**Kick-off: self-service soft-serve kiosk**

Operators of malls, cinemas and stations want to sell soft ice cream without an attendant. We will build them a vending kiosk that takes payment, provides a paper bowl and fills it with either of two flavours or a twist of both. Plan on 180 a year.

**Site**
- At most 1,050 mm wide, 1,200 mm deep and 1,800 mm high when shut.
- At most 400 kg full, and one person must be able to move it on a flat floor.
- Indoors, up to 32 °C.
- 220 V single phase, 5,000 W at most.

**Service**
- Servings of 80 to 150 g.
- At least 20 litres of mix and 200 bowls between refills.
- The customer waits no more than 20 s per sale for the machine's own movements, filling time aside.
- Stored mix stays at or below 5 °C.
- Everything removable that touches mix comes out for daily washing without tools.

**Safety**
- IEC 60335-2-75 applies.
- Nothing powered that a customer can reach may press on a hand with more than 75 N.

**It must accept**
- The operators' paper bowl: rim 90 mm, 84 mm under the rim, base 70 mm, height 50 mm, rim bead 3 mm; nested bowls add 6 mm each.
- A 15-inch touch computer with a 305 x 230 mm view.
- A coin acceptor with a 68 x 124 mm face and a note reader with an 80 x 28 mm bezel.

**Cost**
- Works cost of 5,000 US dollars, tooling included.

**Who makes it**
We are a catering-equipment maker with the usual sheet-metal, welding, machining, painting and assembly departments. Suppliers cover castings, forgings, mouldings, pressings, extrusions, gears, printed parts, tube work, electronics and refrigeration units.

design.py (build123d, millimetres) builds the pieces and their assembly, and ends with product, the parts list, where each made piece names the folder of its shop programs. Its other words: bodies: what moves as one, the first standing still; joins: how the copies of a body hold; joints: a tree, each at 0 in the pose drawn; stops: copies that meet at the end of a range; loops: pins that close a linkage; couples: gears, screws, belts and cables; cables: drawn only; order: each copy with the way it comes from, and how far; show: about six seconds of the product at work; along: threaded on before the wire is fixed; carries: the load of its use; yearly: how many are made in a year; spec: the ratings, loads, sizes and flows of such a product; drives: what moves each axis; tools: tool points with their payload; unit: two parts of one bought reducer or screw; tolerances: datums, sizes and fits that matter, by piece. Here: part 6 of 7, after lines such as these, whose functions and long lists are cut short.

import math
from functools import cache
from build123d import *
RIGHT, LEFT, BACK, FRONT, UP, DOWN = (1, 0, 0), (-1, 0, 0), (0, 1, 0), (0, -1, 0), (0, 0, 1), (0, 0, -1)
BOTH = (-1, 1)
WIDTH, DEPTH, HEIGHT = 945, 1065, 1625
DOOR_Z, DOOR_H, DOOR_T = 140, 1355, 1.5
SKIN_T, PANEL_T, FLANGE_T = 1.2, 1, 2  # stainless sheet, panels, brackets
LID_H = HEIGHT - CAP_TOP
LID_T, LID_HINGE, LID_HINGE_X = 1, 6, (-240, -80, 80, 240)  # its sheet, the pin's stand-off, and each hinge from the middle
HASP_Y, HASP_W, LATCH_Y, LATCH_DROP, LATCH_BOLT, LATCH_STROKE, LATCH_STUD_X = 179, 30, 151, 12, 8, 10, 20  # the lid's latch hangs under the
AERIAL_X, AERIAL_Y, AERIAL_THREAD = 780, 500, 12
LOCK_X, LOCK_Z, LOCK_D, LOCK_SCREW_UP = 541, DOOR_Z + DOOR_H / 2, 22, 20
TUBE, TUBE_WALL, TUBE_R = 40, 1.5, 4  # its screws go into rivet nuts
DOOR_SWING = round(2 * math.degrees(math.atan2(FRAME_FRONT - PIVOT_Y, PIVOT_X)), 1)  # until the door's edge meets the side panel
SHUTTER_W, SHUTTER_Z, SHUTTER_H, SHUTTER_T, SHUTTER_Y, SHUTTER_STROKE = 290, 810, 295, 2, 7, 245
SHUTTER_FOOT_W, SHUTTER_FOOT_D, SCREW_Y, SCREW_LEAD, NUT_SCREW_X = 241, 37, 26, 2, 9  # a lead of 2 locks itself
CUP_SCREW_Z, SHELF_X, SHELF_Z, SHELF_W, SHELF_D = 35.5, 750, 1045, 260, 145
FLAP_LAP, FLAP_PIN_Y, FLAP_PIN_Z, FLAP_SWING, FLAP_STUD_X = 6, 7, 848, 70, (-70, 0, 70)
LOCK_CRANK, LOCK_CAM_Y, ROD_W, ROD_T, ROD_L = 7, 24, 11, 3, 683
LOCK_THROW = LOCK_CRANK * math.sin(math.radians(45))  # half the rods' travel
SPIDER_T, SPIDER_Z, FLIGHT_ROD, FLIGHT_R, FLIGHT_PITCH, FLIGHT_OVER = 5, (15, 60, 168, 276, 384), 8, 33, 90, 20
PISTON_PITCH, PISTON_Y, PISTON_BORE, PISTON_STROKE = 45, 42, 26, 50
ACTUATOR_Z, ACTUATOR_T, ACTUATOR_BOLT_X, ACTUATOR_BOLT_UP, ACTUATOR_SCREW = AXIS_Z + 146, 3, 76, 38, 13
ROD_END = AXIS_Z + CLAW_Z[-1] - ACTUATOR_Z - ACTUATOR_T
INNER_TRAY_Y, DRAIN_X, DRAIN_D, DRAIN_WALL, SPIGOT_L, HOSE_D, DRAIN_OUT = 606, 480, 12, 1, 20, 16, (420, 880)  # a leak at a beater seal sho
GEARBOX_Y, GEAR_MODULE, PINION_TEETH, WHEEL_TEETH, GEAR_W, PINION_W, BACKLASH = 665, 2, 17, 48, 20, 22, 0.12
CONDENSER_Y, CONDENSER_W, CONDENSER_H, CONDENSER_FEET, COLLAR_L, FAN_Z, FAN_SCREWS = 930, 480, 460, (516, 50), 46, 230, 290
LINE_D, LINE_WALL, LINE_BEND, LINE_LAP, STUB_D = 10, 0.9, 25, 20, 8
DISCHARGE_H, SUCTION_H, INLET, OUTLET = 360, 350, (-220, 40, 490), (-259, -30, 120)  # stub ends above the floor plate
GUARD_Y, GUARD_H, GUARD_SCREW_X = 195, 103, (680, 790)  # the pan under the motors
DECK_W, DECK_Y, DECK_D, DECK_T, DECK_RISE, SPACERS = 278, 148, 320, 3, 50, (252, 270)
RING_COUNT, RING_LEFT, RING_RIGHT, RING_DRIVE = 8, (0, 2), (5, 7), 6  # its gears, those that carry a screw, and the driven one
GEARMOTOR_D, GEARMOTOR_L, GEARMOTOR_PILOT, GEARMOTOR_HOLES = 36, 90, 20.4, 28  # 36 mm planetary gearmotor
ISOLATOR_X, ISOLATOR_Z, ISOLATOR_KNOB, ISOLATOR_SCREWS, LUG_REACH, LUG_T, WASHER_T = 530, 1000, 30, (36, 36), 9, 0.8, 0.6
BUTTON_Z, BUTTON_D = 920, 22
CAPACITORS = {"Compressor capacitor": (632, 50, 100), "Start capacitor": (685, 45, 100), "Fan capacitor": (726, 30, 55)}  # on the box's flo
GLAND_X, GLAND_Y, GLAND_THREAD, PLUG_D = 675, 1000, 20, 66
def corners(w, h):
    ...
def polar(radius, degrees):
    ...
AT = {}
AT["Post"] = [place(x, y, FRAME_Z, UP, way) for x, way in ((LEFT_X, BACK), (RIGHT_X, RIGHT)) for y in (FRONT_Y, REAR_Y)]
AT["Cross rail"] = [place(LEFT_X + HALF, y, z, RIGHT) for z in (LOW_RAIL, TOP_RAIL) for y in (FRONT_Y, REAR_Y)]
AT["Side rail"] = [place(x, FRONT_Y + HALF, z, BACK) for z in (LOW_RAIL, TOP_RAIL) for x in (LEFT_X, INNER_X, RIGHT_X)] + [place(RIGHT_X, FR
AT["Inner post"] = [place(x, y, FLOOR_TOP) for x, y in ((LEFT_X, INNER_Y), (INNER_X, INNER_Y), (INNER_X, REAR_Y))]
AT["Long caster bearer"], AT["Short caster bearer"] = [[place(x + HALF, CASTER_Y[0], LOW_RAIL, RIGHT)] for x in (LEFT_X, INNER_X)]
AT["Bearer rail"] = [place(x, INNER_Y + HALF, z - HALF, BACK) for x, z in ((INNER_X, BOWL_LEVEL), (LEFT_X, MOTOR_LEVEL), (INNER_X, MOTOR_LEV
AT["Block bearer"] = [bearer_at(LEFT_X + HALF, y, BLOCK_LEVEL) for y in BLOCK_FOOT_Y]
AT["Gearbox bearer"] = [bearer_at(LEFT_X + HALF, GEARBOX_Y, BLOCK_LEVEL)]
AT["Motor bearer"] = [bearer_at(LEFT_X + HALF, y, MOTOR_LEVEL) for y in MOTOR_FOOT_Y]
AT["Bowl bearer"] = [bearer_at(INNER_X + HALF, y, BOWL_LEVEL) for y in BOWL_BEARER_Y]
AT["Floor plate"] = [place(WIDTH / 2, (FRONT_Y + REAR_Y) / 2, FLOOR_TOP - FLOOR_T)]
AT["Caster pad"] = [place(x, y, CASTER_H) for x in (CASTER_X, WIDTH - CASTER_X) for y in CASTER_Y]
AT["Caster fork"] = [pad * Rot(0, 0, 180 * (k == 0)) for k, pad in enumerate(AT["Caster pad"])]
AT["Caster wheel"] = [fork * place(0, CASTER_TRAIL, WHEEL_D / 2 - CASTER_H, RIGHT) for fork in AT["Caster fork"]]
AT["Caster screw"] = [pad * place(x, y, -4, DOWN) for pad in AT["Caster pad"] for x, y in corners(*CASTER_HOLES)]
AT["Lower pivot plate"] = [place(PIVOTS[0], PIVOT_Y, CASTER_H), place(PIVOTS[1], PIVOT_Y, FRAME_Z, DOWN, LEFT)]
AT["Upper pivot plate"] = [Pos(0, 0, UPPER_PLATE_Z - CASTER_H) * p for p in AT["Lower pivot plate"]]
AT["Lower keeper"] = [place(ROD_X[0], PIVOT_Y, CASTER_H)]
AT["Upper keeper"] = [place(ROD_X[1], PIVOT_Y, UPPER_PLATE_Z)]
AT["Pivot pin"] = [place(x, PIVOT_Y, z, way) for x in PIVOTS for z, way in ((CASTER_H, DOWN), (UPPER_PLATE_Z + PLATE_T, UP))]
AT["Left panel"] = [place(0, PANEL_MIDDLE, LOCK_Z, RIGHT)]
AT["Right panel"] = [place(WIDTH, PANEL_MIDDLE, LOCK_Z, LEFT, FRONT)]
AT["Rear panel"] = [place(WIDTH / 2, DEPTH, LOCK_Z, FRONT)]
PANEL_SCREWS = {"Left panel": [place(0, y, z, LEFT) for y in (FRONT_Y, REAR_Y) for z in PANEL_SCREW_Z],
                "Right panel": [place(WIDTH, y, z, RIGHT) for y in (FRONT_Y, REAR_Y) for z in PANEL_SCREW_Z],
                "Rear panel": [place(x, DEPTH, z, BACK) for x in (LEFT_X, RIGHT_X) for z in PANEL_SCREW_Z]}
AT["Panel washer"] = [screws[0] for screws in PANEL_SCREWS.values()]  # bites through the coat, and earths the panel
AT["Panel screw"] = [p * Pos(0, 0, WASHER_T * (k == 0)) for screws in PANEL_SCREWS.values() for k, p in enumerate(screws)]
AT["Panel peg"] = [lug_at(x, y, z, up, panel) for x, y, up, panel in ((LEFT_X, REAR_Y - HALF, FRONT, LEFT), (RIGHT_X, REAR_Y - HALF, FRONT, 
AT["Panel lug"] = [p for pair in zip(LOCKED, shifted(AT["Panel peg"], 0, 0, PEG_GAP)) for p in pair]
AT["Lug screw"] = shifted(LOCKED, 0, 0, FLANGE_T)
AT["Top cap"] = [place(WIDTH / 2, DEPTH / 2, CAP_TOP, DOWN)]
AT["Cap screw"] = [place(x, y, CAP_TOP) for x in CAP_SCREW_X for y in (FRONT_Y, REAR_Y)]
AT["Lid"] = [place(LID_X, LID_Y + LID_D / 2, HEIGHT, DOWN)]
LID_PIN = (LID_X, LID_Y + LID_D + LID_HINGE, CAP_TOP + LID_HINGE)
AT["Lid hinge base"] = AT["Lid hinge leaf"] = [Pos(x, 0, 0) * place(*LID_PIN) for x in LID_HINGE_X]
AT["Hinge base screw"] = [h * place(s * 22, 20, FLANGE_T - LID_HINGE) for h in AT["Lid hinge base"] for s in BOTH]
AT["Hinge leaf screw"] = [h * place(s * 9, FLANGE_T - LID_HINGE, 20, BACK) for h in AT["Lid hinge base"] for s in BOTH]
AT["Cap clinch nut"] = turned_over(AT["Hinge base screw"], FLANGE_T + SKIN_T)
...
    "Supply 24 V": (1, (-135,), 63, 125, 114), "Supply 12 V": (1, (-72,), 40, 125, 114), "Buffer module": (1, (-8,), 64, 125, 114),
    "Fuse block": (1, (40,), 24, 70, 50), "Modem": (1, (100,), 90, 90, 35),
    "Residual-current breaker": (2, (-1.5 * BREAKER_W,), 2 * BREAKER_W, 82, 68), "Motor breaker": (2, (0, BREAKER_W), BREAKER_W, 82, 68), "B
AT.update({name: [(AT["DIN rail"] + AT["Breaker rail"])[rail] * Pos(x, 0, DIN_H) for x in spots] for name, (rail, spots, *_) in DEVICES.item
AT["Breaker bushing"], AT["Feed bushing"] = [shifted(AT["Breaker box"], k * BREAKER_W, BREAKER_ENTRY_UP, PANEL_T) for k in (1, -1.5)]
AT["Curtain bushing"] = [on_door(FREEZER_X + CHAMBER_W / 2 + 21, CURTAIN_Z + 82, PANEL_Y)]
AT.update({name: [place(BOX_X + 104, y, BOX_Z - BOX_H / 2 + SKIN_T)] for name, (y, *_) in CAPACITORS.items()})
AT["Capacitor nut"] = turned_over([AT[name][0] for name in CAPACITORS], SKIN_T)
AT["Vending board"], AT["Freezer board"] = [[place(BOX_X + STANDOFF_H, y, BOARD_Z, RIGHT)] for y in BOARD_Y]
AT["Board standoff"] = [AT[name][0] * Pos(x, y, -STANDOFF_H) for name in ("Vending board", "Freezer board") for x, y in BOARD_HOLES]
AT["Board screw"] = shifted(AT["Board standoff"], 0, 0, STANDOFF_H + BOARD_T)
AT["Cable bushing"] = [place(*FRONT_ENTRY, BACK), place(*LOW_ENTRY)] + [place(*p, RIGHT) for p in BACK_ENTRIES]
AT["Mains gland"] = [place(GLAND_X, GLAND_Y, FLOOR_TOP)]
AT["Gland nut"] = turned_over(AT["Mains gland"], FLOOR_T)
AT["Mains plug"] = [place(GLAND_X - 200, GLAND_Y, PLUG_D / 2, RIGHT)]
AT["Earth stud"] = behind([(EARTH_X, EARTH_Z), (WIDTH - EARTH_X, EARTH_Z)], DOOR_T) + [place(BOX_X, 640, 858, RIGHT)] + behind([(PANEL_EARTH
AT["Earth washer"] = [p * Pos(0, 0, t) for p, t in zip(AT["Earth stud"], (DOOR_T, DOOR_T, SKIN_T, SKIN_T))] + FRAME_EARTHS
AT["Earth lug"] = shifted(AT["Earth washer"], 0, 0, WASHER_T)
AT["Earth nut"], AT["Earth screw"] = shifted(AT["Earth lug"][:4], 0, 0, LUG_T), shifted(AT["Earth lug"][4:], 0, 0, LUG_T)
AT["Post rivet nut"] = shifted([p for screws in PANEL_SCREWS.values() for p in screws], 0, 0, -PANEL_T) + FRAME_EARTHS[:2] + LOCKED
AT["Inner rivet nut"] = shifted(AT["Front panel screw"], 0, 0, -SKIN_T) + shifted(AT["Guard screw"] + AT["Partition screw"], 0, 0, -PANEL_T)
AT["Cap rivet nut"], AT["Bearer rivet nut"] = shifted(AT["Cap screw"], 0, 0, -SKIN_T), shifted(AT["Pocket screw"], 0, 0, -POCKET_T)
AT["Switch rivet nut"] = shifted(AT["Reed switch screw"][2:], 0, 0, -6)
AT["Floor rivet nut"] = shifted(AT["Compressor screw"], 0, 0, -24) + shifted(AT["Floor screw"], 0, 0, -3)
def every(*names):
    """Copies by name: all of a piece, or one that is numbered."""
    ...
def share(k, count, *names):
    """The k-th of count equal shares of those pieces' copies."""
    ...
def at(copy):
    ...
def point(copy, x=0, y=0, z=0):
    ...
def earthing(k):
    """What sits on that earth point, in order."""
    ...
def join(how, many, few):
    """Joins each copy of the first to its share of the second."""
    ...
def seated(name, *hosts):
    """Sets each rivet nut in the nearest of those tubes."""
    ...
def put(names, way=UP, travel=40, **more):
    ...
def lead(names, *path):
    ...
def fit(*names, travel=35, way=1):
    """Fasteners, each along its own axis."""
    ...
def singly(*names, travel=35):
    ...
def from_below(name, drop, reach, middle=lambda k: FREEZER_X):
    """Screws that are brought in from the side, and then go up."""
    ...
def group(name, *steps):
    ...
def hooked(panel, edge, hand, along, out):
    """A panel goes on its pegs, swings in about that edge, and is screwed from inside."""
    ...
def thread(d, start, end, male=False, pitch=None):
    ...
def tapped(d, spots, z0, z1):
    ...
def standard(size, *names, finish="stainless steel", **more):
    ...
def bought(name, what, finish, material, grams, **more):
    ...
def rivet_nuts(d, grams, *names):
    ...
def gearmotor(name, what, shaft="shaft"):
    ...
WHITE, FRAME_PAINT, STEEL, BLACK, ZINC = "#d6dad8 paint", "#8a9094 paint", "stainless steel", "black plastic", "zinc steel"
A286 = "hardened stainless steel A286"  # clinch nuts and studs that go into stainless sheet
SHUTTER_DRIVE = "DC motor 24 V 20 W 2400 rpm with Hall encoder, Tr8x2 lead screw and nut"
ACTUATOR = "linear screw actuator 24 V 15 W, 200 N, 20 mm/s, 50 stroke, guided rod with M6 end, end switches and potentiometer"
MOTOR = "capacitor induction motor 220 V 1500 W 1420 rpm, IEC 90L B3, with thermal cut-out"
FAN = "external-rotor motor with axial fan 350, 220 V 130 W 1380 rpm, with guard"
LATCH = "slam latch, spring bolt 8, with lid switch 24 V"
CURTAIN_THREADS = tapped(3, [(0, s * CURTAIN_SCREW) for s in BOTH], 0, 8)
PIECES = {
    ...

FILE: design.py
    **standard("ISO7380 M4x8", "Lock screw", "Stirrer plate screw", "Box cover screw", "Breaker box screw"), **standard("ISO7380 M4x10", "Change hopper screw", "Coin acceptor bolt", "Isolator screw"),
    **standard("ISO7380 M3x8", "Shutter motor screw, thread lock", "Shutter nut screw", "Stirrer motor screw, thread lock", "Magazine motor screw, thread lock", "Bowl sensor screw", "Curtain screw"),
    **standard("ISO7380 M3x12", "Reed switch screw"), **standard("ISO7380 M3x6", "Cup screw", "Board screw"), **standard("ISO10642 M3x8", "Release motor screw"),
    **standard("ISO4762 M8x12", "Caster screw", "Block screw"), **standard("ISO4762 M8x20", "Gearbox foot screw"), **standard("ISO4762 M8x25", "Motor bolt"), **standard("ISO4762 M8x40", "Tensioner screw"),
    **standard("ISO4762 M6x35", "Gearbox screw", "Compressor screw"), **standard("ISO4762 M6x10", "Actuator bracket screw"), **standard("ISO4762 M6x16", "Floor screw"),
    **standard("ISO4762 M4x10", "Actuator screw"), **standard("ISO4026 M4x6", "Disc set screw"), **standard("ISO4026 M4x8", "Gear set screw"), **standard("ISO4026 M4x5", "Spindle set screw"),
    **standard("ISO4026 M6x10", "Pulley set screw, thread lock"), **standard("ROD M8x50", "Head stud"),
    **standard("ISO10511 M4", "Rail nut", "Flap nut"), **standard("ISO7040 M5", "Hinge leaf nut"), **standard("ISO7040 M6", "Axle nut"), **standard("ISO7040 M8", "Motor nut", "Tensioner nut"),
    **standard("ISO4032 M4", "Left door nut", "Right door nut", "Coin acceptor nut", "Box nut", "Breaker nut", "Latch nut"),
    **standard("ISO4032 M5", "Earth nut", "Spacer nut"), **standard("ISO4032 M8", "Capacitor nut"),
    **standard("CLINCH M4", "Box clinch nut", "Breaker clinch nut"), **standard("CLINCH M5", "Partition clinch nut"),
    **standard("CLINCH M4", "Tub clinch nut", material=A286), **standard("CLINCH M5", "Cap clinch nut", "Chamber clinch nut", "Guard clinch nut", material=A286),
    **standard("STUD M4x8", "Box stud", "Left door stud", "Right door stud", "Breaker stud"), **standard("STUD M4x25", "Rail stud"), **standard("STUD M4x30", "Switch stud"),
    **standard("STUD M4x8", "Latch stud", material=A286), **standard("STUD M5x10", "Earth stud", material=A286), **standard("STANDOFF M3x8", "Board standoff"),
    **rivet_nuts(5, 1.7, "Post", "Inner", "Cap", "Bearer"), **rivet_nuts(3, 0.9, "Switch"), **rivet_nuts(6, 4.5, "Floor"),
    **standard("ISO2338 6x20", "Gearbox dowel"), **bought("Gearbox diamond pin", "diamond dowel pin 6 x 20, hardened and ground, shank r6, head f7", "steel", "steel", 4),
    **bought("Release dowel", "grooved pin ISO 8740 4 x 20", STEEL, "stainless steel", 2),
    **standard("MAGNET 15x5", "Stirrer magnet", "Drive magnet", "Head magnet"), **bought("Door magnet", "cased magnet for reed switch, 25 working gap", BLACK, "PA6", 9),
    **standard("ORING 88x3.5", "Head ring", finish="red silicone"), **standard("ORING 22x2.5", "Piston ring", finish="red silicone"), **standard("ORING 13x2", "Air tube ring", finish="red silicone"),
    **standard("BEARING 6005", "Output rear bearing inner", "Output rear bearing outer"), **standard("BEARING 6205", "Input rear bearing inner", "Input rear bearing outer"),
    **bought("Output front bearing inner", "ball bearing 6907, 35 x 55 x 10", "steel", "steel", 32), **bought("Output front bearing outer", "ball bearing 6907, 35 x 55 x 10", "steel", "steel", 46),
    **bought("Input front bearing inner", "ball bearing 6303, 17 x 47 x 14", "steel", "steel", 35), **bought("Input front bearing outer", "ball bearing 6303, 17 x 47 x 14", "steel", "steel", 78),
    **bought("Output seal", "shaft seal 35 x 47 x 10, NBR", "black rubber", "rubber NBR", 16), **bought("Input seal", "shaft seal 20 x 35 x 10, NBR", "black rubber", "rubber NBR", 12),
    **bought("Beater seal", "V-ring seal V-25S for shaft 25, 10.5 wide, food-grade silicone", "red silicone", "silicone", 4),
    **bought("Bridge seal", "bridge seal (H-shaped double O-ring) 22 x 2.5 for a soft-serve twist piston, food-grade silicone", "red silicone", "silicone", 1.2),
    **bought("Gearbox shim", "laminated shim 26 x 56 x 3, peeled to fit", STEEL, "stainless steel", 21),
    **bought("Wheel key", "parallel key DIN 6885 A 8x7x18", "steel", "steel", 7), **bought("Input key", "parallel key DIN 6885 A 6x6x28", "steel", "steel", 8),
    **bought("Motor key", "parallel key DIN 6885 A 8x7x36", "steel", "steel", 15),
    **bought("Flap stud", "weld stud M4x8, ISO 13918", "steel", "mild steel", 0.9, threads=[thread(4, (0, 0, 0), (0, 0, 8), True)]),
    **bought("Panel peg", "weld pin 5 x 12, ISO 13918", "steel", "mild steel", 2),
    **bought("Lock crank pin", "shoulder screw 4 x 3.5, M3, with locking patch", STEEL, "stainless steel", 1.3, threads=[thread(3, (0, 0, 0), (0, 0, -3), True)]),
    **bought("Gear axle", "shoulder screw ISO 7379 8 x 10, M6", "blackened steel", "steel", 11, threads=[thread(6, (0, 0, 0), (0, 0, -11), True)]),
    **bought("Screw axle", "shoulder screw ISO 7379 8 x 40, M6", "blackened steel", "steel", 23, threads=[thread(6, (0, 0, 0), (0, 0, -11), True)]),
    **bought("Deck spacer", f"hexagon spacer M5 x {DECK_RISE}, male and female", STEEL, "stainless steel", 21, threads=[thread(5, (0, 0, 0), (0, 0, -8), True), thread(5, (0, 0, DECK_RISE), (0, 0, DECK_RISE - 12))]),
    **bought("Caster fork", "swivel caster 100 with brake, 200 kg", ZINC, "steel", 750), **bought("Caster wheel", "swivel caster 100 with brake, 200 kg", "#3a1612 plastic", "polyurethane", 350),
    **bought("Lid hinge base", "friction hinge 60, 2.5 N m", STEEL, "stainless steel", 45), **bought("Lid hinge leaf", "friction hinge 60, 2.5 N m", STEEL, "stainless steel", 25),
    **bought("Lid latch", LATCH, ZINC, "zinc", 90), **bought("Lid latch bolt", LATCH, STEEL, "stainless steel", 45),
    **bought("Aerial", "4G puck aerial 48, M12 stud, with gasket and coaxial lead", BLACK, "ABS", 50, threads=[thread(AERIAL_THREAD, (0, 0, 0), (0, 0, -12), True, 1)]),
    **bought("Aerial nut", "thin nut M12x1", "nickel", "brass", 5, threads=[thread(AERIAL_THREAD, (0, 0, 0), (0, 0, 4), pitch=1)]),
    **bought("Shutter edge", "hollow edge trim for 2 mm sheet, EPDM", "black rubber", "rubber EPDM", 15),
    **bought("Light curtain", "reflex light curtain sensor 24 V, field 190", BLACK, "aluminium", 90, threads=CURTAIN_THREADS),
    **bought("Curtain reflector", "prism reflector 18 x 214 with brass inserts", "#c0281e plastic", "acrylic", 35, threads=CURTAIN_THREADS),
    **bought("Service button", "push button 22, 24 V, two contacts, hold to run", "#e0b020 plastic", "PA6", 15, threads=[thread(BUTTON_D, (0, 0, 0), (0, 0, -12), True, 1)]),
    **bought("Button nut", "thin nut M22x1", "grey plastic", "PA6", 2, threads=[thread(BUTTON_D, (0, 0, 0), (0, 0, 4), pitch=1)]),
    **bought("Drain hose", "silicone hose 12 x 16", "white rubber", "silicone", 55), **bought("Hose clip", "spring band hose clip 16", STEEL, "stainless steel", 4),
    **bought("Flap hinge base", "cranked spring hinge 180, shuts with 0.06 N m", STEEL, "stainless steel", 100), **bought("Flap hinge leaf", "cranked spring hinge 180, shuts with 0.06 N m", STEEL, "stainless steel", 71),
    **bought("Flap switch", "reed switch 24 V 3 A", BLACK, "PA6", 6), **bought("Flap magnet", "cased magnet for reed switch, 25 working gap", BLACK, "PA6", 9),
    **bought("Touch screen", "open-frame touch computer 15 inch, 12 V 30 W", "#1a2028 plastic", "glass and steel", 3200),
    **bought("Speaker", "loudspeaker 66, 8 ohm 5 W", BLACK, "steel", 140),
    **bought("Limit switch", "inductive limit switch 24 V", "#e0b020 plastic", "PBT", 15), **bought("Reed switch", "reed switch 24 V 3 A", BLACK, "PA6", 6),
    **bought("Bowl sensor", "reflective photo sensor 24 V", BLACK, "PBT", 20, threads=tapped(3, [(s * 12, 0) for s in BOTH], 0, 9)),
    **bought("Hopper thermistor", "thermistor probe, NTC 10k", BLACK, "PA6", 10), **bought("Level probe", "ultrasonic level switch 24 V, through the wall", "#e08020 plastic", "PA6", 25),
    **bought("Cylinder thermistor", "thermistor probe 35 long, NTC 10k", BLACK, "PA6", 11),
    **bought("Shutter buffer", "rubber buffer 12 x 14, M4 female", "black rubber", "rubber NR", 4, threads=tapped(4, [(0, 0)], 0, 14)),
    **bought("Shutter motor", SHUTTER_DRIVE, ZINC, "steel", 400, threads=tapped(3, [polar(GEARMOTOR_HOLES / 2, 45 + 90 * k) for k in range(4)], 0, -8)),
    **bought("Shutter screw", SHUTTER_DRIVE, STEEL, "stainless steel", 105), **bought("Shutter nut", SHUTTER_DRIVE, BLACK, "acetal", 4, threads=tapped(3, [(s * NUT_SCREW_X, 0) for s in BOTH], 0, -6)),
    **gearmotor("Stirrer", "planetary geared DC motor 24 V 8 W, 50 rpm, 0.8 N m, with Hall encoder"),
    **gearmotor("Release", "planetary geared DC motor 24 V 15 W, 100:1, 50 rpm, 1.5 N m, with Hall encoder and index"),
    **gearmotor("Magazine", "planetary geared DC motor 24 V 8 W, 720:1, 5 rpm, 3 N m, with Hall encoder and index"),
    **bought("Coin acceptor", "front-entry coin acceptor 12 V 1 W", "chrome", "zinc and ABS", 380),
    **bought("Note reader", "note validator with stacker, 12 V 10 W", "#14181c plastic", "ABS", 1100),
    **bought("Coin return cup", "coin return cup with bezel and brass inserts", "#d8d8c8 plastic", "ABS", 70, threads=tapped(3, [(0, s * CUP_SCREW_Z) for s in BOTH], 0, 5.5)),
    **bought("Change hopper", "coin hopper with overflow, 24 V 12 W", "#2a4a8a plastic", "PC", 650, threads=tapped(4, [(s * 38, 20) for s in BOTH], 0, 10)),
    **bought("Lock body", "rod lock 22 with key detent", "chrome", "zinc", 55, threads=tapped(4, [(0, LOCK_SCREW_UP)], -DOOR_T, -DOOR_T - 5)),
    **bought("Lock barrel", "rod lock 22 with key detent", "chrome", "zinc", 25, threads=tapped(3, [(s * LOCK_THROW, s * LOCK_THROW) for s in BOTH], -LOCK_CAM_Y, -20.5)),
    **bought("Cover knob", "mushroom knob 30, M5", BLACK, "PP", 10, threads=tapped(5, [(0, 0)], 0, 12)),
    **bought("Hand nut", "star knob DIN 6335 40, M8", STEEL, "stainless steel", 90, threads=tapped(8, [(0, 0)], 0, 20)),
    **bought("Valve actuator", ACTUATOR, "aluminium", "aluminium", 560, threads=tapped(4, [(s * ACTUATOR_SCREW, 0) for s in BOTH], 0, 10)),
    **bought("Valve actuator rod", ACTUATOR, STEEL, "stainless steel", 80, threads=[thread(6, (0, 0, ROD_END), (0, 0, ROD_END - 10), True)]),
    **bought("Large pulley", "V-belt pulley SPA 250, bore 20", "blackened steel", "cast iron", 2900, threads=[thread(6, (0, 10, 14), (0, 24, 14))]),
    **bought("Small pulley", "V-belt pulley SPA 90, bore 24", "blackened steel", "cast iron", 780, threads=[thread(6, (0, 12, 14), (0, 26, 14))]),
    **bought("Belt", "cogged wedge belt XPA 1120", "black rubber", "rubber CR", 115),
    **bought("Belt tensioner", "rubber-sprung belt tensioner with grooved idler SPA 90", "#2a58a0 paint", "steel", 260), **bought("Tensioner roller", "rubber-sprung belt tensioner with grooved idler SPA 90", BLACK, "PA6", 190),
    **bought("Beater motor", MOTOR, "#2a58a0 paint", "aluminium and steel", 16900), **bought("Beater motor rotor", MOTOR, "steel", "steel", 1100),
    **bought("Compressor", "rotary compressor R404A 220 V 1500 W with liquid separator and thermal cut-out", "black paint", "steel", 21000),
    **bought("Condenser", "finned condenser 480 x 460, three rows, with fan shroud and outlet collar", "aluminium", "copper", 11000,
             threads=[thread(5, (x, -60, FAN_Z + z), (x, -54, FAN_Z + z)) for x, z in corners(FAN_SCREWS, FAN_SCREWS)]
             + [thread(10, (-INLET[0], INLET[1], CONDENSER_H), (-INLET[0], INLET[1], CONDENSER_H + 12), True, 1)]),
    **bought("Condenser fan", FAN, "black paint", "steel", 3300), **bought("Fan impeller", FAN, "black paint", "steel", 900),
    **bought("Hopper condensing unit", "condensing unit R134a 220 V 180 W with receiver, drier, starting relay and thermal cut-out", "black paint", "steel", 13000),
    **bought("Expansion valve", "automatic expansion valve R404A, solder ends 8", "brass", "brass", 130), **bought("Filter drier", "filter drier, solder ends 8", "copper", "copper", 90),
    **bought("Tee", "tee, solder ends 8", "copper", "copper", 18),
    **bought("Suction header", "reducing tee, solder sockets 8, 10 and 16", "copper", "copper", 50),
    **bought("Solenoid valve", "refrigerant solenoid valve 24 V 10 W, normally shut, solder ends 8", "brass", "brass", 300),
    **bought("Hopper expansion valve", "automatic expansion valve R134a, set to evaporate at -3 C, solder ends 6 and 8", "brass", "brass", 130),
    **bought("Suction lagging", "slit foam pipe insulation 18 x 9", "black rubber", "foam", 30), **bought("Hopper suction lagging", "slit foam pipe insulation 10 x 9", "black rubber", "foam", 50),
    **bought("Branch lagging", "foam half shell 10 x 9, left elbow", "black rubber", "foam", 2.5), **bought("Branch lagging back", "foam half shell 10 x 9, right elbow", "black rubber", "foam", 2.5),
    **bought("Valve lagging", "foam half shell 10 x 9", "black rubber", "foam", 0.8), **bought("Hopper inlet lagging", "slit foam pipe insulation 10 x 9", "black rubber", "foam", 8),
    **bought("Pressure switch", "high-pressure switch 28 bar, 24 V", "brass", "brass", 60, threads=[thread(10, (0, 0, 0), (0, 0, 13), pitch=1)]),
    **bought("Cylinder foam", "two-part polyurethane foam resin, poured", "#e6d49a plastic", "foam", 335), **bought("Hopper foam", "two-part polyurethane foam resin, poured", "#e6d49a plastic", "foam", 450),
    **bought("Served bowl", "paper bowl 90 x 50", "white plastic", "card", 6, prop=True), **bought("Last bowls", "two paper bowls 90 x 50, nested", "white plastic", "card", 12, prop=True),
    **bought("Bowl stack", "sleeve of 58 paper bowls 90 x 50", "white plastic", "card", 350, prop=True),
    **bought("DIN rail", "top-hat rail 35 x 7.5, EN 60715", ZINC, "steel", 130), **bought("Breaker rail", "top-hat rail 35 x 7.5, EN 60715, 110 long", ZINC, "steel", 37),
    **bought("Terminal block", "rail terminals 4 mm2 with earth, 32 A, clip-on", "grey plastic", "PA6 V0", 90),
    **bought("Isolator", "rotary isolating switch 2-pole 230 V 32 A", "#c0281e plastic", "PA6 V0", 170, threads=tapped(4, corners(*ISOLATOR_SCREWS), 0, -10)),
    **bought("Mains plug", "mains plug IEC 60309, 250 V 32 A, three pins", "#2a58a0 plastic", "PA6", 190),
    **bought("Earth lug", "crimped ring terminal M5", "tin", "copper", 2),
    **bought("Earth washer", "serrated lock washer DIN 6798 A 5.3", STEEL, "stainless steel", 0.2), **bought("Panel washer", "serrated lock washer DIN 6798 A 5.3", STEEL, "stainless steel", 0.2),
    **bought("Residual-current breaker", "residual-current breaker with overcurrent fuse function, 230 V C25 30 mA, clip-on", "white plastic", "PA6 V0", 220),
    **bought("Motor breaker", "circuit breaker 230 V C16, one pole and neutral, clip-on", "white plastic", "PA6 V0", 120),
    **bought("Branch breaker", "circuit breaker 230 V C6, one pole and neutral, clip-on", "white plastic", "PA6 V0", 120),
    **bought("Fuse block", "three fuse terminals 12 V with fuses 4 A, 2 A and 1 A, clip-on", "grey plastic", "PA6 V0", 55),
    **bought("Compressor capacitor", "run capacitor 50 uF 450 V, M8 stud", "aluminium", "aluminium", 220, threads=[thread(8, (0, 0, 0), (0, 0, -12), True)]),
    **bought("Start capacitor", "start capacitor 100 uF 330 V with potential relay and bleed resistor, two leads, M8 stud", BLACK, "PA6 V0", 190, threads=[thread(8, (0, 0, 0), (0, 0, -12), True)]),
    **bought("Fan capacitor", "run capacitor 4 uF 450 V, M8 stud", "aluminium", "aluminium", 45, threads=[thread(8, (0, 0, 0), (0, 0, -12), True)]),
    **bought("Contactor", "contactor 230 V 18 A, coil 24 V, clip-on", "#40454a plastic", "PA6 V0", 380),
    **bought("Overload relay", "overload relay 7 to 10 A, self-resetting, with current transformer, clip-on", "#40454a plastic", "PA6 V0", 190),
    **bought("Supply 24 V", "power supply 230 V to 24 V 240 W, clip-on", "aluminium", "aluminium", 1000), **bought("Supply 12 V", "power supply 230 V to 12 V 120 W, clip-on", "aluminium", "aluminium", 600),
    **bought("Buffer module", "capacitor buffer module 24 V 200 J, clip-on", "aluminium", "aluminium", 750), **bought("Modem", "4G modem 12 V 3 W, clip-on", BLACK, "ABS", 180),
    **bought("Cable bushing", "snap bushing 50", BLACK, "PA6", 6), **bought("Breaker bushing", "snap bushing 50", BLACK, "PA6", 6),
    **bought("Pocket bushing", "snap bushing 22", BLACK, "PA6", 1.3), **bought("Feed bushing", "snap bushing 22", BLACK, "PA6", 1.3), **bought("Curtain bushing", "snap bushing 22", BLACK, "PA6", 1.3),
    **bought("Mains gland", "cable gland M20 with cord clamp", "grey plastic", "PA6", 14, threads=[thread(GLAND_THREAD, (0, 0, 0), (0, 0, -9), True, 1.5)]),
    **bought("Gland nut", "lock nut M20x1.5", "grey plastic", "PA6", 2, threads=[thread(GLAND_THREAD, (0, 0, 0), (0, 0, 5), pitch=1.5)]),
}

SIDES, FLAVOURS = ("left", "right"), ("left", "twist", "right")
VALVE_PISTONS = [("Draw piston-1", *share(0, 2, "Piston ring")), ("Twist piston-1", "Bridge seal-1"), ("Draw piston-2", *share(1, 2, "Piston ring"))]  # each with its seals
RING_BODIES = ["left release screw 1", "release idler 1", "left release screw 2", "release idler 2", "release idler 3", "right release screw 1", "bowl release", "right release screw 2"]
RING_GEARS = every("Release gear")[:RING_DRIVE] + ["Release drive gear-1"] + every("Release gear")[RING_DRIVE:]
BODIES = {
    "frame": [],  # the casters are braked, and stand with it
    "left door": every("Left door", "Left door liner", "Left pivot boss", "Touch screen", "Speaker", "Shutter rail left", "Shutter rail right", "Rail stud", "Switch stud", "Rail nut", "Limit switch", "Shutter motor bracket",
                       "Shutter motor", "Shutter motor screw, thread lock", "Shutter buffer", "Left door stud", "Left door nut", "Door magnet-1", "Earth stud-1", *earthing(1)),
    "shutter": every("Shutter", "Shutter edge", "Shutter nut", "Shutter nut screw"), "shutter screw": every("Shutter screw"),
    "right door": every("Right door", "Right door liner", "Right pivot boss", "Coin acceptor", "Coin acceptor bolt", "Coin acceptor nut", "Note reader", "Coin return cup", "Cup screw", "Coin shelf", "Change hopper",
                        "Change hopper screw", "Cash box", "Flap hinge base", "Right door stud", "Right door nut", "Lock body", "Lock screw", "Flap switch", "Door magnet-2", "Earth stud-2", *earthing(2)),
    "bowl flap": every("Bowl flap", "Flap hinge leaf", "Flap stud", "Flap nut", "Flap magnet"),
    "lock": every("Lock barrel", "Lock crank pin"), "lower rod": ["Lock rod-1"], "upper rod": ["Lock rod-2"],
    "lid": every("Lid", "Lid hasp", "Lid hinge leaf", "Hinge leaf screw", "Hinge leaf nut"), "lid latch": every("Lid latch bolt"),
    "beater motor": every("Beater motor rotor", "Motor key", "Small pulley", "Pulley set screw, thread lock-2"),
    "gearbox input": every("Pinion shaft", "Input front bearing inner", "Input rear bearing inner", "Input key", "Large pulley", "Pulley set screw, thread lock-1"),
    "tensioner roller": every("Tensioner roller"), "condenser fan": every("Fan impeller"),
    **{f"{side} beater": share(k, 2, "Output shaft", "Gear wheel", "Wheel key", "Wheel spacer", "Output front bearing inner", "Output rear bearing inner",
                               "Beater shaft", "Beater spider", "Beater flight", "Scraper blade", "Blade spring", "Beater seal") for k, side in enumerate(SIDES)},
    **{f"{side} stirrer": share(k, 2, "Stirrer motor shaft", "Magnet disc", "Disc set screw", "Drive magnet") for k, side in enumerate(SIDES)},
    **{f"{side} paddle": share(k, 2, "Stirrer", "Stirrer magnet", "Stirrer plug") for k, side in enumerate(SIDES)},  # it follows the disc by magnets through the hopper's floor, and slips at 0.5 N m
    **{f"{flavour} valve": [*VALVE_PISTONS[k], *share(k, 3, "Valve claw", "Valve actuator rod")] for k, flavour in enumerate(FLAVOURS)},
    **{body: [gear] for body, gear in zip(RING_BODIES, RING_GEARS)},
    "magazine": every("Magazine motor shaft", "Magazine spindle", "Spindle set screw", "Magazine disc", "Magazine tube"),
    **{f"bowl stack {k + 1}": [copy] for k, copy in enumerate(every("Bowl stack"))},
}
for k, screw in enumerate(every("Left release screw", "Right release screw")):
    BODIES[RING_BODIES[RING_SCREWS[k]]] += [screw] + share(k, len(RING_SCREWS), "Release dowel")
BODIES["bowl release"] += every("Release motor shaft", "Gear set screw")

FRAME_WELDS = {  # each member and those that it lies between
    "Cross rail-1": ("Post-1", "Post-3"), "Cross rail-2": ("Post-2", "Post-4"), "Cross rail-3": ("Post-1", "Post-3"), "Cross rail-4": ("Post-2", "Post-4"),
    "Side rail-1": ("Post-1", "Post-2"), "Side rail-2": ("Cross rail-1", "Cross rail-2"), "Side rail-3": ("Post-3", "Post-4"), "Side rail-4": ("Post-1", "Post-2"),
    "Side rail-5": ("Cross rail-3", "Cross rail-4"), "Side rail-6": ("Post-3", "Post-4"), "Side rail-7": ("Post-3", "Post-4"),
    "Long caster bearer-1": ("Side rail-1", "Side rail-2"), "Short caster bearer-1": ("Side rail-2", "Side rail-3"),
    "Floor plate-1": ("Side rail-1", "Side rail-2", "Side rail-3", "Cross rail-1", "Cross rail-2"),
    "Inner post-1": ("Floor plate-1", "Side rail-4"), "Inner post-2": ("Floor plate-1", "Side rail-5"), "Inner post-3": ("Floor plate-1", "Cross rail-4"),
    **{f"Bearer rail-{k}": ("Inner post-2", "Inner post-3") for k in (1, 3, 5)}, **{f"Bearer rail-{k}": ("Inner post-1", "Post-2") for k in (2, 4)},
    **{copy: ("Bearer rail-4", "Bearer rail-5") for copy in every("Block bearer", "Gearbox bearer")}, **{copy: ("Bearer rail-2", "Bearer rail-3") for copy in every("Motor bearer")},
    **{copy: ("Bearer rail-1", "Side rail-7") for copy in every("Bowl bearer")}}
JOINS = (
    [[copy, other, "weld"] for copy, others in FRAME_WELDS.items() for other in others]  # MAG
    + join("weld", "Caster pad", ["Side rail-1", "Side rail-3"]) + join("weld", "Lower pivot plate", ["Post-1", "Post-3"]) + join("weld", "Upper pivot plate", ["Post-1", "Post-3"])
    + join("weld", "Caster pad", ["Long caster bearer", "Cross rail-2", "Short caster bearer", "Cross rail-2"])
    + join("weld", "Panel peg", ["Post-2", "Post-4", "Post-2"]) + join("weld", "Panel lug", list(PANEL_SCREWS))
    + join("weld", "Lid hasp", "Lid") + join("press", "Latch stud", "Top cap") + join("glue", "Shutter edge", "Shutter")
    + join("weld", ["Lower keeper", "Upper keeper"], ["Cross rail-1", "Cross rail-3"])
    + seated("Post rivet nut", "Post") + seated("Inner rivet nut", "Inner post") + seated("Cap rivet nut", "Cross rail") + seated("Switch rivet nut", "Cross rail")
    + seated("Bearer rivet nut", "Bowl bearer") + join("crimp", "Floor rivet nut", "Floor plate")  # rivet nuts are upset behind the wall
    + join("weld", ["Left pivot boss", "Left door liner"], "Left door") + join("weld", ["Right pivot boss", "Right door liner"], "Right door") + join("weld", "Flap stud", "Bowl flap")
    + join("press", ["Left door stud", "Rail stud", "Switch stud", "Earth stud-1"], "Left door liner") + join("press", ["Right door stud", "Earth stud-2"], "Right door liner")  # self-clinching
    + join("glue", "Flap switch", "Right door") + join("glue", "Flap magnet", "Bowl flap")
    + join("glue", "Door magnet", ["Left door", "Right door"]) + join("rests", "Cash box", "Coin shelf")
    + join("weld", ["Freezing cylinder", "Cylinder jacket", "Hopper tub"], "Head plate") + join("weld", ["Freezing cylinder", "Cylinder jacket", "Hopper tub"], "Rear plate")  # TIG from here on
    + join("weld", "Cylinder end", "Freezing cylinder") + join("weld", "Feed pipe", "Freezing cylinder") + join("weld", "Block foot", "Cylinder jacket")
    + [j for name in ("Feed pipe", "Stirrer post") for j in join("weld", name, ["Left hopper", "Right hopper"])]
    + join("solder", "Evaporator coil", "Freezing cylinder") + join("solder", "Chill plate", ["Left hopper", "Right hopper"]) + join("solder", "Chill plate", "Hopper coil")
    + join("solder", "Feed sleeve", "Feed pipe") + join("solder", "Feed sleeve", "Chill plate")
    + join("glue", "Cylinder foam", "Cylinder jacket") + join("glue", "Hopper foam", "Hopper tub")  # the foam bonds as it rises
    + join("glue", ["Hopper thermistor", "Level probe"], "Hopper foam") + join("glue", "Cylinder thermistor", "Cylinder foam")  # bedded in paste against the wall, behind a bead of silicone
    + join("press", "Tub clinch nut", "Hopper tub") + join("press", "Beater seal", "Beater shaft")
    + join("rests", "Hopper cover", ["Left hopper", "Right hopper"]) + join("rests", "Air tube", "Feed pipe")
    + join("glue", "Drive magnet", "Magnet disc") + join("weld", "Stirrer plug", "Stirrer") + join("weld", "Head plug", "Dispensing head")  # spin welded
    + join("weld", "Beater spider", "Beater shaft")
    + [[flight, f"Beater spider-{len(SPIDER_Z) * (k // 2) + i}", "weld"] for k, flight in enumerate(every("Beater flight")) for i in (1, 2)]
    + join("press", "Beater bush", "Dispensing head")
    + join("weld", "Chamber side", "Serving chamber") + join("press", ["Chamber clinch nut", "Earth stud-4", "Curtain bushing"], "Front panel") + join("press", "Cap clinch nut", "Top cap")
    + join("weld", "Drip tray end", "Drip tray") + join("weld", "Inner tray end", "Inner drip tray") + join("weld", "Bowl stop", "Bowl rest")
    + join("weld", "Drain spigot", "Inner drip tray") + join("press", "Drain hose", "Drain spigot") + join("clamp", "Hose clip", "Drain hose")
    + join("rests", "Drip tray", "Serving chamber") + join("rests", "Bowl rest", "Drip tray") + join("rests", "Served bowl", "Bowl rest") + join("rests", ["Bearer rail-4", "Bearer rail-5"], "Inner drip tray")
    + join("press", ["Output seal", "Gearbox dowel", "Gearbox diamond pin"], "Gearbox front") + join("press", "Input seal", "Gearbox rear")  # the diamond's lands stand square to the line between the pins
    + join("press", "Output front bearing inner", "Output shaft") + join("press", "Output rear bearing inner", "Output shaft") + join("press", ["Input front bearing inner", "Input rear bearing inner"], "Pinion shaft")
    + [[a, b, "solder"] for a, b in (("Discharge line-1", "Compressor-1"), ("Discharge line-1", "Condenser-1"), ("Liquid line-1", "Condenser-1"), ("Liquid line-1", "Filter drier-1"),
                                    ("Filter drier-1", "Tee-1"), ("Suction branch-1", "Evaporator coil-1"), ("Suction line-1", "Suction tail-1"), ("Suction line-1", "Compressor-1"),
                                    ("Hopper elbow-1", "Hopper expansion valve-1"), ("Hopper liquid line-1", "Hopper expansion valve-1"), ("Hopper suction line-1", "Hopper elbow-2"))]
    + join("solder", "Branch line", "Tee") + join("solder", "Branch line", "Solenoid valve") + join("solder", "Solenoid valve", "Expansion valve")  # all lines are silver brazed by torch
    + join("solder", "Expansion valve", "Evaporator coil") + join("solder", ["Evaporator coil-2", "Suction branch", "Suction tail"], "Suction header")
    + join("solder", "Hopper elbow", "Hopper coil") + join("solder", ["Hopper suction line", "Hopper liquid line"], "Hopper condensing unit")
    + join("glue", ["Suction lagging", "Hopper suction lagging", "Hopper inlet lagging"], ["Suction line", "Hopper suction line", "Hopper expansion valve"])
    + join("glue", ["Branch lagging", "Branch lagging back"], "Suction branch") + join("glue", "Valve lagging", "Expansion valve")
    + join("weld", "Pocket side", "Bowl pocket") + join("weld", "Pocket side", "Release deck") + join("weld", "Bowl chute", "Release deck") + join("press", "Pocket bushing", "Bowl pocket")
    + join("press", "Guard clinch nut", "Motor guard")
    + join("press", "Release dowel", [RING_GEARS[k] for k in RING_SCREWS]) + join("press", "Release dowel", ["Left release screw", "Right release screw"])
    + join("weld", "Magazine disc", "Magazine spindle") + [[tube, disc, "glue"] for tube in every("Magazine tube") for disc in every("Magazine disc")]  # silicone, which gives with the acrylic
    + join("snap", "Steady bush", "Magazine steady")
    + join("press", "Partition clinch nut", "Partition") + join("press", ["Box clinch nut", "Box stud", "Earth stud-3", "Board standoff", "Cable bushing"], "Electrical box")  # all bushings snap in by barbs
    + join("press", ["Breaker clinch nut", "Breaker stud", "Breaker bushing", "Feed bushing"], "Breaker box")
    + [[copy, every("DIN rail", "Breaker rail")[rail], "snap"] for name, (rail, *_) in DEVICES.items() for copy in every(name)])


def joint(name, on, where, axis, kind="hinge", **more):
    return {"name": name, "type": kind, "on": on, "moves": name, "at": point(where) if isinstance(where, str) else list(where), "axis": list(axis), **more}


LID_SWING = round(90 + 2 * math.degrees(math.atan2(LID_HINGE, LID_H - LID_HINGE - LID_T)), 1)  # until it lies on the cap
JOINTS = [
    joint("right door", "frame", "Right pivot boss-1", UP, range=[0, DOOR_SWING], after={"lock": 90}, holds_by="hand"),
    joint("left door", "frame", "Left pivot boss-1", DOWN, range=[0, DOOR_SWING], after={"right door": 60}, holds_by="hand"),
    joint("lock", "right door", "Lock barrel-1", BACK, range=[0, 90], holds_by=["Lock body-1", "Lock barrel-1"]),
    joint("lower rod", "right door", "Lock rod-1", UP, "slide", range=[0, round(2 * LOCK_THROW, 1)]),
    joint("upper rod", "right door", "Lock rod-2", DOWN, "slide", range=[0, round(2 * LOCK_THROW, 1)]),
    joint("bowl flap", "right door", "Flap hinge leaf-1", RIGHT, range=[0, FLAP_SWING], holds_by="hand"),
    joint("shutter", "left door", "Shutter nut-1", DOWN, "slide", range=[0, SHUTTER_STROKE]),
    joint("shutter screw", "left door", "Shutter screw-1", UP),
    joint("lid", "frame", LID_PIN, LEFT, range=[0, LID_SWING], after={"lid latch": LATCH_STROKE}, holds_by=["Lid hinge base-1", "Lid hinge leaf-1"]),  # four hinges hold its 8 N m at any angle
    joint("lid latch", "frame", "Lid latch bolt-1", FRONT, "slide", range=[0, LATCH_STROKE], holds_by=["Lid latch-1", "Lid latch bolt-1"]),
    joint("beater motor", "frame", "Small pulley-1", FRONT), joint("gearbox input", "frame", "Pinion shaft-1", FRONT),
    joint("tensioner roller", "frame", "Tensioner roller-1", FRONT),  # the belt turns it, on a sprung arm that is drawn as set
    joint("condenser fan", "frame", "Fan impeller-1", FRONT),  # it blows rearward, through the condenser
    *[joint(f"{side} beater", "frame", f"Output shaft-{k + 1}", FRONT) for k, side in enumerate(SIDES)],
    *[joint(f"{side} stirrer", "frame", f"Magnet disc-{k + 1}", UP) for k, side in enumerate(SIDES)],
    *[joint(f"{side} paddle", "frame", f"Stirrer-{k + 1}", UP, lifts_off=True, holds_by="hand") for k, side in enumerate(SIDES)],  # it stands loose on its post, and lifts off to be washed
    *[joint(f"{flavour} valve", "frame", VALVE_PISTONS[k][0], UP, "slide", range=[0, PISTON_STROKE]) for k, flavour in enumerate(FLAVOURS)],
    *[joint(body, "frame", gear, UP) for body, gear in zip(RING_BODIES, RING_GEARS)],
    joint("magazine", "frame", "Magazine spindle-1", UP),
    *[joint(f"bowl stack {k + 1}", "magazine", copy, UP, "slide", range=[0, 30], lifts_off=True, holds_by="hand") for k, copy in enumerate(every("Bowl stack"))]]  # they stand on the deck, and sink through the drop hole

OFF_STUB, OFF_BACK = (0, 0, LINE_LAP + 3), (0, LINE_LAP + 3, 0)
IN_BOX, BREAKERS = [[name for name, (rail, *_) in DEVICES.items() if rail in rails] for rails in ((0, 1), (2,))]
ORDER = (

    # the frame is welded and coated
    put("Post") + put(["Cross rail-1", "Cross rail-2"], DOWN, 50) + put(["Side rail-1", "Side rail-2", "Side rail-3"], DOWN, 50)
    + put(["Long caster bearer", "Short caster bearer"], DOWN, 50) + put("Floor plate", UP, 1400) + put("Inner post", UP, 1400)
    + put(["Bearer rail-1", "Bearer rail-3", "Bearer rail-5", "Side rail-7"], RIGHT, 400) + put(["Bearer rail-2", "Bearer rail-4"], LEFT, 50)
    + put(["Motor bearer", "Bowl bearer"], UP, 1000) + put(["Block bearer", "Gearbox bearer"], UP, 500)
    + put(["Cross rail-3", "Cross rail-4"], UP, 50) + put(["Side rail-4", "Side rail-5", "Side rail-6"], UP, 50)
    + put(["Caster pad", "Lower pivot plate", "Lower keeper"], DOWN) + put(["Upper pivot plate", "Upper keeper"], FRONT) + fit("Panel peg")
    + [step for k in range(4) for step in put(share(k, 4, "Caster fork", "Caster wheel"), DOWN)] + from_below("Caster screw", 14, 60, lambda k: AT["Caster pad"][k // 4].position.X)
    + fit("Post rivet nut", "Inner rivet nut", "Cap rivet nut", "Switch rivet nut", "Bearer rivet nut", "Floor rivet nut", travel=15)
    + fit("Mains gland", "Gland nut") + singly(*[copy for k in range(5, 9) for copy in earthing(k)])
    + put("Compressor", FRONT, 600) + fit("Compressor screw") + put("Hopper condensing unit", RIGHT, 320) + lead("Suction line", OFF_STUB, (0, -600, 0))
    # the freezer block is welded, soldered, piped and tested for leaks on the bench, and only then foamed
    + group("hoppers", put(["Left hopper", "Right hopper"]), put("Stirrer post", UP, 200), put("Chill plate", DOWN), put("Hopper coil", DOWN))
    + group("tub", put("Hopper tub"), fit("Tub clinch nut", travel=10))
    + group("feed manifold", put("Tee"), put("Branch line-1", LEFT), put("Branch line-2", RIGHT), put(["Filter drier", "Solenoid valve"]), put("Expansion valve"))
    + group("suction manifold", put("Suction header"), put("Suction branch", LEFT), put("Suction tail", DOWN))
    + group("freezer", put("Head plate"), put("Freezing cylinder", BACK), put("Evaporator coil", BACK, 420), put("Rear plate", BACK), put("Cylinder end", BACK), put("Feed pipe"),
            put("Feed sleeve", UP, 160), put("Cylinder jacket", DOWN, 160), put("Block foot", DOWN, 90), fit("Cylinder thermistor"), put("@tub", UP, 60), put("@hoppers", UP, 240),
            put("@feed manifold", DOWN), put("@suction manifold", DOWN), put("Hopper elbow", DOWN), put("Hopper expansion valve", BACK),
            fit("Hopper thermistor", "Level probe"), [{"put": ["Cylinder foam-1"], "in_place": "poured"}, {"put": ["Hopper foam-1"], "in_place": "poured"}])
    + put("@freezer", UP, 720) + from_below("Block screw", 60, 550) + fit("Head stud", travel=25)  # the studs are set with high-strength thread lock, so that only the hand nuts turn
    + [step for k, side in enumerate(SIDES) for step in
       group(f"{side} stirrer drive", put(share(k, 2, "Stirrer motor", "Stirrer motor shaft")), put(share(k, 2, "Stirrer plate")), fit(*share(k, 2, "Stirrer motor screw, thread lock")),
             put(share(k, 2, "Magnet disc")), fit(*share(k, 2, "Disc set screw")), fit(*share(k, 2, "Drive magnet")))
       + lead(f"@{side} stirrer drive", (0, 0, -29.5), (700 * (2 * k - 1), 0, 0))] + fit("Stirrer plate screw", travel=15)
    + lead("Hopper suction line", OFF_BACK, (-240, 0, 0), (0, 560, 0)) + lead("Hopper liquid line", OFF_BACK, (-90, 0, 0), (0, 560, 0))
    + group("condenser", put("Condenser"), put(["Condenser fan", "Fan impeller"], FRONT, 60), fit("Fan screw, thread lock"))
    + put("@condenser", BACK, 320) + fit("Floor screw") + fit("Pressure switch", travel=25) + lead("Discharge line", OFF_STUB, (-400, 0, 0))
    # gearbox, motor and belt: the bearings are pressed on the shafts by their inner rings, the box is packed with grease, and its split is sealed with compound
    + [step for k, side in enumerate(SIDES) for step in
       group(f"{side} output", put(share(k, 2, "Output shaft")), fit(*share(k, 2, "Wheel key")), put(share(k, 2, "Gear wheel"), BACK), put(share(k, 2, "Wheel spacer"), BACK),
             put(share(k, 2, "Output front bearing inner", "Output front bearing outer"), FRONT), put(share(k, 2, "Output rear bearing inner", "Output rear bearing outer"), BACK))]
    + group("pinion", put("Pinion shaft"), put(["Input front bearing inner", "Input front bearing outer"], FRONT), put(["Input rear bearing inner", "Input rear bearing outer"], BACK, 80))
    + group("gear train", put("@pinion"), put("@left output", LEFT), put("@right output", RIGHT))
    + group("gearbox rear", put("Gearbox rear"), put("Input seal", FRONT, 50))
    + group("gearbox", put("Gearbox front"), put(["Output seal", "Gearbox dowel", "Gearbox diamond pin"], BACK, 50), put("@gear train", BACK, 60), put("@gearbox rear", BACK, 100), fit("Gearbox screw", travel=40))
    + put("@gearbox", BACK, 480) + put("Gearbox shim", BACK, 70) + from_below("Gearbox foot screw", 70, 550) + lead("Liquid line", OFF_STUB, (0, 900, 0))
    + [step for k, copy in enumerate(every("Valve lagging")) for step in lead(copy, (0, 14 * BOTH[k % 2], 0), (-32 * BOTH[k // 2], 0, 0), (0, 0, -12), (0, -300, 0))]
    + [step for k, copy in enumerate(every("Branch lagging", "Branch lagging back")) for step in lead(copy, (0, 16 * BOTH[k], 0), (0, 0, -65), (700, 0, 0))]
    + put(["Beater motor", "Beater motor rotor"], BACK, 700) + singly("Motor bolt", travel=55) + fit("Motor nut", travel=15) + fit("Input key", "Motor key", travel=15)
    + put(["Large pulley", "Small pulley"], BACK, 50) + fit("Pulley set screw, thread lock", travel=16) + put(["Belt tensioner", "Tensioner roller"], BACK, 80) + fit("Tensioner screw", travel=45)
    + lead("Tensioner nut", (0, -20, 0), (0, 0, -57), (550, 0, 0))
    + [{"put": ["Belt-1"], "in_place": "wound"}]  # rolled over the pulleys with the tensioner drawn back
    + [{"put": [copy], "in_place": "opened"} for copy in every("Suction lagging", "Hopper suction lagging", "Hopper inlet lagging")]
    + group("inner tray", put("Inner drip tray"), fit("Inner tray end", "Drain spigot")) + lead("@inner tray", (0, 0, SPIGOT_L), (-640, 0, 0))
    + group("drain", put("Drain hose"), put("Hose clip")) + lead("@drain", (0, 0, -32), (0, -620, 0))
    # front panel, partition, bowl unit and electrics
    + group("breakers", put("Breaker box"), fit("Breaker clinch nut", travel=10), fit("Breaker stud", way=-1), fit("Breaker bushing", "Feed bushing", "Breaker rail", travel=70),
            fit("Breaker nut"), singly(*BREAKERS, travel=70))
    + group("front panel", put("Front panel"), fit("Chamber clinch nut"), fit("Earth stud-4", way=-1), singly(*earthing(4)), put("Isolator", BACK), fit("Isolator screw"),
            put("@breakers", BACK), fit("Breaker box screw", "Service button", "Curtain bushing"), fit("Button nut"))
    + lead("@front panel", (0, -70, 0), (45, 0, 0), (0, -220, 0)) + lead("Drive guard", (0, -70, 0), (-700, 0, 0)) + fit("Front panel screw", "Guard screw")
    + group("partition", put("Partition"), fit("Partition clinch nut")) + lead("@partition", (3, 0, 0), (0, 1000, 0)) + fit("Partition screw")
    + group("turret", put("Magazine spindle"), put("Magazine disc-1", DOWN, 50), put("Magazine disc-2", UP, 290), put("Magazine tube", UP, 300))
    + group("magazine deck", put("Magazine deck"), put(["Magazine motor", "Magazine motor shaft"], DOWN), put("Bowl sensor-5", FRONT), fit("Magazine motor screw, thread lock", *every("Bowl sensor screw")[8:]))
    + group("motor guard", put("Motor guard"), fit("Guard clinch nut", travel=10))
    + group("bowl unit", put("Bowl pocket"), put("Pocket side-1", LEFT), put("Pocket side-2", RIGHT), put("Release deck"), put("Bowl chute", UP, 120),
            put("Bowl sensor-4", BACK), fit(*every("Bowl sensor screw")[6:8]), lead(["Release motor", "Release motor shaft"], (0, 0, -25), (0, -260, 0)), fit("Release motor screw"),
            *[put(gear) for gear in RING_GEARS], fit("Gear set screw", travel=12), put("Release dowel"), put(["Left release screw", "Right release screw"]), put(["Gear axle", "Screw axle"], UP, 60),
            lead("Axle nut", (0, 0, -140), (0, -320, 0)), put("Deck spacer"),
            *[lead(copy, (0, 0, -30), (0, math.copysign(320, at(copy).position.Y - DECK_MIDDLE[1]), 0)) for copy in every("Spacer nut")],
            lead("@motor guard", (0, 0, -GUARD_H - 10), (0, -360, 0)), fit("Motor guard screw", "Pocket bushing"), put("@magazine deck", UP, 100), fit("Deck screw"), put("@turret"), fit("Spindle set screw", travel=200))
    + lead("@bowl unit", (0, 0, 2), (0, 90, 0), (320, 0, 0)) + fit("Pocket screw", travel=15) + put("Last bowls", UP, 480) + put("Bowl stack", UP, 600)
    + group("steady", put("Magazine steady"), put("Steady bush")) + put("@steady", UP, 100) + fit("Steady screw", travel=15)
    + group("box", put("Electrical box"), fit("Box clinch nut", travel=10), fit("Box stud", "Earth stud-3", "Board standoff", way=-1), singly(*earthing(3)), fit("Cable bushing"), put("DIN rail", RIGHT, 150), fit("Box nut"),
            put(IN_BOX, RIGHT, 150), put(list(CAPACITORS), UP, 15), fit("Capacitor nut"), put(["Vending board", "Freezer board"], RIGHT, 150), fit("Board screw"))
    + put("@box", RIGHT, 330) + fit("Box screw") + put("Box cover", RIGHT, 200) + fit("Box cover screw")
    # what is washed: beaters, head and valves. With its four hand nuts off, the head slides forward out of the claws
    + [step for k, side in enumerate(SIDES) for step in
       group(f"{side} beater", put(share(k, 2, "Beater shaft")), *[put(copy, BACK, 460) for copy in share(k, 2, "Beater spider")],
             *[[{"put": [copy], "from": list(FRONT), "travel": 170, "lead": FLIGHT_PITCH, "at": point(copy)}] for copy in share(k, 2, "Beater flight")],
             singly(*share(k, 2, "Blade spring", "Beater seal"), travel=80), *[put(copy, Plane(at(copy)).y_dir) for copy in share(k, 2, "Scraper blade")]) + put(f"@{side} beater", FRONT, 480)]
    + [step for flavour, (piston, *seals) in zip(FLAVOURS, VALVE_PISTONS) for step in group(f"{flavour} piston", put(piston), put(seals, DOWN, 70))]
    + group("head", put("Dispensing head"), put(["Beater bush", "Head ring"], BACK), put("Head magnet"), put("Head plug"), put("Star nozzle", DOWN), *[put(f"@{flavour} piston", UP, 140) for flavour in FLAVOURS])
    + group("actuators", put("Actuator bracket"), *[put(share(k, 3, "Valve actuator", "Valve actuator rod"), UP, 80) for k in range(3)], fit("Actuator screw", travel=12),
            put("Valve claw", DOWN))  # the claws are set with thread lock
    + put("@actuators", FRONT, 200) + fit("Actuator bracket screw") + fit("Reed switch") + fit("Reed switch screw") + put("@head", FRONT, 200) + fit("Hand nut")
    + group("chamber", put("Serving chamber"), put("Chamber side-1", LEFT), put("Chamber side-2", RIGHT), put(every("Bowl sensor")[:3], BACK), fit(*every("Bowl sensor screw")[:6]),
            fit("Light curtain", "Curtain reflector"), fit("Curtain screw"))
    + group("tray", put("Drip tray"), fit("Drip tray end")) + group("rest", put("Bowl rest"), put("Bowl stop"))
    + put("@chamber", FRONT, 220) + fit("Chamber screw") + put("@tray", FRONT, 200) + lead("@rest", (0, 0, 30), (0, -200, 0)) + put("Served bowl", FRONT, 200)
    # the doors are built on the bench and hung
    + group("shutter unit", put(["Shutter motor", "Shutter screw", "Shutter nut"]), lead("Shutter motor bracket", (0, 0, 5), (0, -60, 0)), fit("Shutter motor screw, thread lock"),
            put("Shutter"), put("Shutter edge"), fit("Shutter nut screw"), put("Shutter rail left", LEFT), put("Shutter rail right", RIGHT))
    + group("left liner", put("Left door liner"), fit("Left door stud", "Rail stud", "Switch stud", "Earth stud-1", way=-1))
    + group("right liner", put("Right door liner"), fit("Right door stud", "Earth stud-2", way=-1))

    + group("left door", put("Left door"), fit("Left pivot boss", travel=10), put("@left liner", BACK, 60), put("@shutter unit", BACK, 60), put("Limit switch", BACK), fit("Rail nut"),
            put(["Shutter buffer", "Touch screen", "Speaker"], BACK, 60), fit("Left door nut"), singly(*earthing(1)), fit("Door magnet-1", travel=10))
    + put("@left door", FRONT, 80) + fit("Pivot pin-1", "Pivot pin-2")  # the pins are set with thread lock
    + group("flap", put("Bowl flap"), fit("Flap stud"), put(["Flap hinge base", "Flap hinge leaf"], BACK), fit("Flap nut", "Flap magnet"))
    + group("right door", put("Right door"), fit("Right pivot boss", travel=10), put("@right liner", BACK, 60), put(["Lock body", "Lock barrel"], BACK, 50), fit("Lock screw"),
            put("@flap", BACK, 50), put("Note reader", BACK, 50), put("Coin return cup", FRONT, 70), singly("Cup screw", travel=10),
            put("Coin shelf", BACK, 160), singly("Right door nut", travel=12), lead("Change hopper", (0, 0, 42), (0, 150, 0)), singly("Change hopper screw", travel=12), lead("Cash box", (0, 0, 16), (0, 150, 0)),
            put("Coin acceptor", FRONT, 140), fit("Coin acceptor bolt", "Coin acceptor nut"), singly(*earthing(2)), fit("Flap switch"), fit("Door magnet-2", travel=10))
    + put("@right door", FRONT, 150) + fit("Pivot pin-3", "Pivot pin-4")
    + lead("Lock rod-1", (0, 0, 60), (25, 0, 0), (0, 100, 0), (0, 0, 1400)) + put("Lock rod-2", UP, 720) + singly("Lock crank pin", travel=100)
    # skin
    + hooked("Rear panel", (PANEL_T, DEPTH - TUBE), 1, RIGHT, BACK) + hooked("Left panel", (TUBE, DEPTH), -1, FRONT, LEFT) + hooked("Right panel", (WIDTH - TUBE, DEPTH), 1, FRONT, RIGHT)
    + fit("Panel washer") + fit("Panel screw")
    + [step for k, side in enumerate(SIDES) for step in group(f"{side} stirrer", put(share(k, 2, "Stirrer")), put(share(k, 2, "Stirrer magnet")), put(share(k, 2, "Stirrer plug"))) + put(f"@{side} stirrer", UP, 200)
       + group(f"{side} air tube", put(share(k, 2, "Air tube")), put(share(k, 2, "Air tube ring"), DOWN)) + put(f"@{side} air tube", UP, 220)]
    + group("cap", put("Top cap"), fit("Cap clinch nut", "Aerial", "Aerial nut"), fit("Latch stud", way=-1), put(["Lid latch", "Lid latch bolt"], DOWN), fit("Latch nut"))
    + put("@cap", UP, 70) + fit("Cap screw")  # a bead of silicone closes the gap round the hoppers
    + [step for k, side in enumerate(SIDES) for step in group(f"{side} cover", put(share(k, 2, "Hopper cover")), put(share(k, 2, "Cover knob")), fit(*share(k, 2, "Cover screw"))) + put(f"@{side} cover")]
    + group("lid", put("Lid"), put("Lid hasp", FRONT), *[put(share(k, 4, "Lid hinge base", "Lid hinge leaf"), BACK) for k in range(4)], fit("Hinge leaf screw", "Hinge leaf nut", travel=12))
    + put("@lid", UP, 110, aside={"Lid latch bolt-1": [0, -LATCH_STROKE, 0]}) + fit("Hinge base screw") + put("Mains plug", BACK, 120))

RING_MESHES = [(k, k - 1) for k in range(RING_DRIVE + 1, RING_COUNT)] + [(k - 1, k) for k in range(RING_DRIVE, 0, -1)]  # follower, driver
GEAR_RATIO = -PINION_TEETH / WHEEL_TEETH
product = {
    "name": "Robotic soft-serve ice cream vending kiosk",
    "yearly": 180,
    "pieces": PIECES,
    "bodies": BODIES,
    "joins": JOINS,
    "joints": JOINTS,
    "stops": [{"joint": "left door", "at": DOOR_SWING, "between": ["Left door-1", "Left panel-1"]}, {"joint": "right door", "at": DOOR_SWING, "between": ["Right door-1", "Right panel-1"]},
              {"joint": "bowl flap", "at": 0, "between": ["Bowl flap-1", "Right door-1"]}, {"joint": "bowl flap", "at": FLAP_SWING, "between": ["Bowl flap-1", "Bowl chute-1"]},
              {"joint": "shutter", "at": 0, "between": ["Shutter edge-1", "Shutter buffer-3"]}, {"joint": "shutter", "at": SHUTTER_STROKE, "between": ["Shutter-1", "Shutter buffer-1"]},
              {"joint": "lid", "at": 0, "between": ["Lid-1", "Top cap-1"]}, {"joint": "lid", "at": LID_SWING, "between": ["Lid-1", "Top cap-1"]}],
    "loops": [{"type": "slot", "between": [rod, "lock"], "at": point(f"Lock crank pin-{k + 1}", z=1.2), "axis": list(BACK), "along": list(RIGHT)} for k, rod in enumerate(("lower rod", "upper rod"))],
    "couples": [{"follows": "gearbox input", "drive": "beater motor", "between": ["Large pulley-1", "Small pulley-1"], "belt": "Belt-1"},
                *[{"follows": f"{side} beater", "drive": "gearbox input", "ratio": GEAR_RATIO, "between": [f"Gear wheel-{k + 1}", "Pinion shaft-1"]} for k, side in enumerate(SIDES)],
                {"follows": "shutter screw", "drive": "shutter", "ratio": 360 / SCREW_LEAD, "between": ["Shutter screw-1", "Shutter nut-1"], "unit": True},
                *[{"follows": RING_BODIES[a], "drive": RING_BODIES[b], "ratio": -1, "between": [RING_GEARS[a], RING_GEARS[b]]} for a, b in RING_MESHES]],
    "drives": [{"joint": "beater motor", "by": ["Beater motor-1", "Beater motor rotor-1"], "rated": 10, "peak": 22, "speed": 8520},
               *[{"joint": f"{flavour} valve", "by": [f"Valve actuator-{k + 1}", f"Valve actuator rod-{k + 1}"], "rated": 200, "peak": 300, "speed": 20} for k, flavour in enumerate(FLAVOURS)],
               *[{"joint": f"{side} stirrer", "by": [f"Stirrer motor-{k + 1}", f"Stirrer motor shaft-{k + 1}"], "rated": 0.5, "peak": 0.5, "speed": 300} for k, side in enumerate(SIDES)],  # what the magnets pass
               {"joint": "shutter", "by": ["Shutter motor-1", "Shutter screw-1"], "rated": 45, "peak": 50, "speed": 80},
               {"joint": "bowl release", "by": ["Release motor-1", "Release motor shaft-1"], "rated": 1.5, "peak": 3, "speed": 300},
               {"joint": "magazine", "by": ["Magazine motor-1", "Magazine motor shaft-1"], "rated": 3, "peak": 5, "speed": 30},
               {"joint": "condenser fan", "by": ["Condenser fan-1", "Fan impeller-1"], "rated": 0.5, "peak": 0.8, "speed": 8280}],
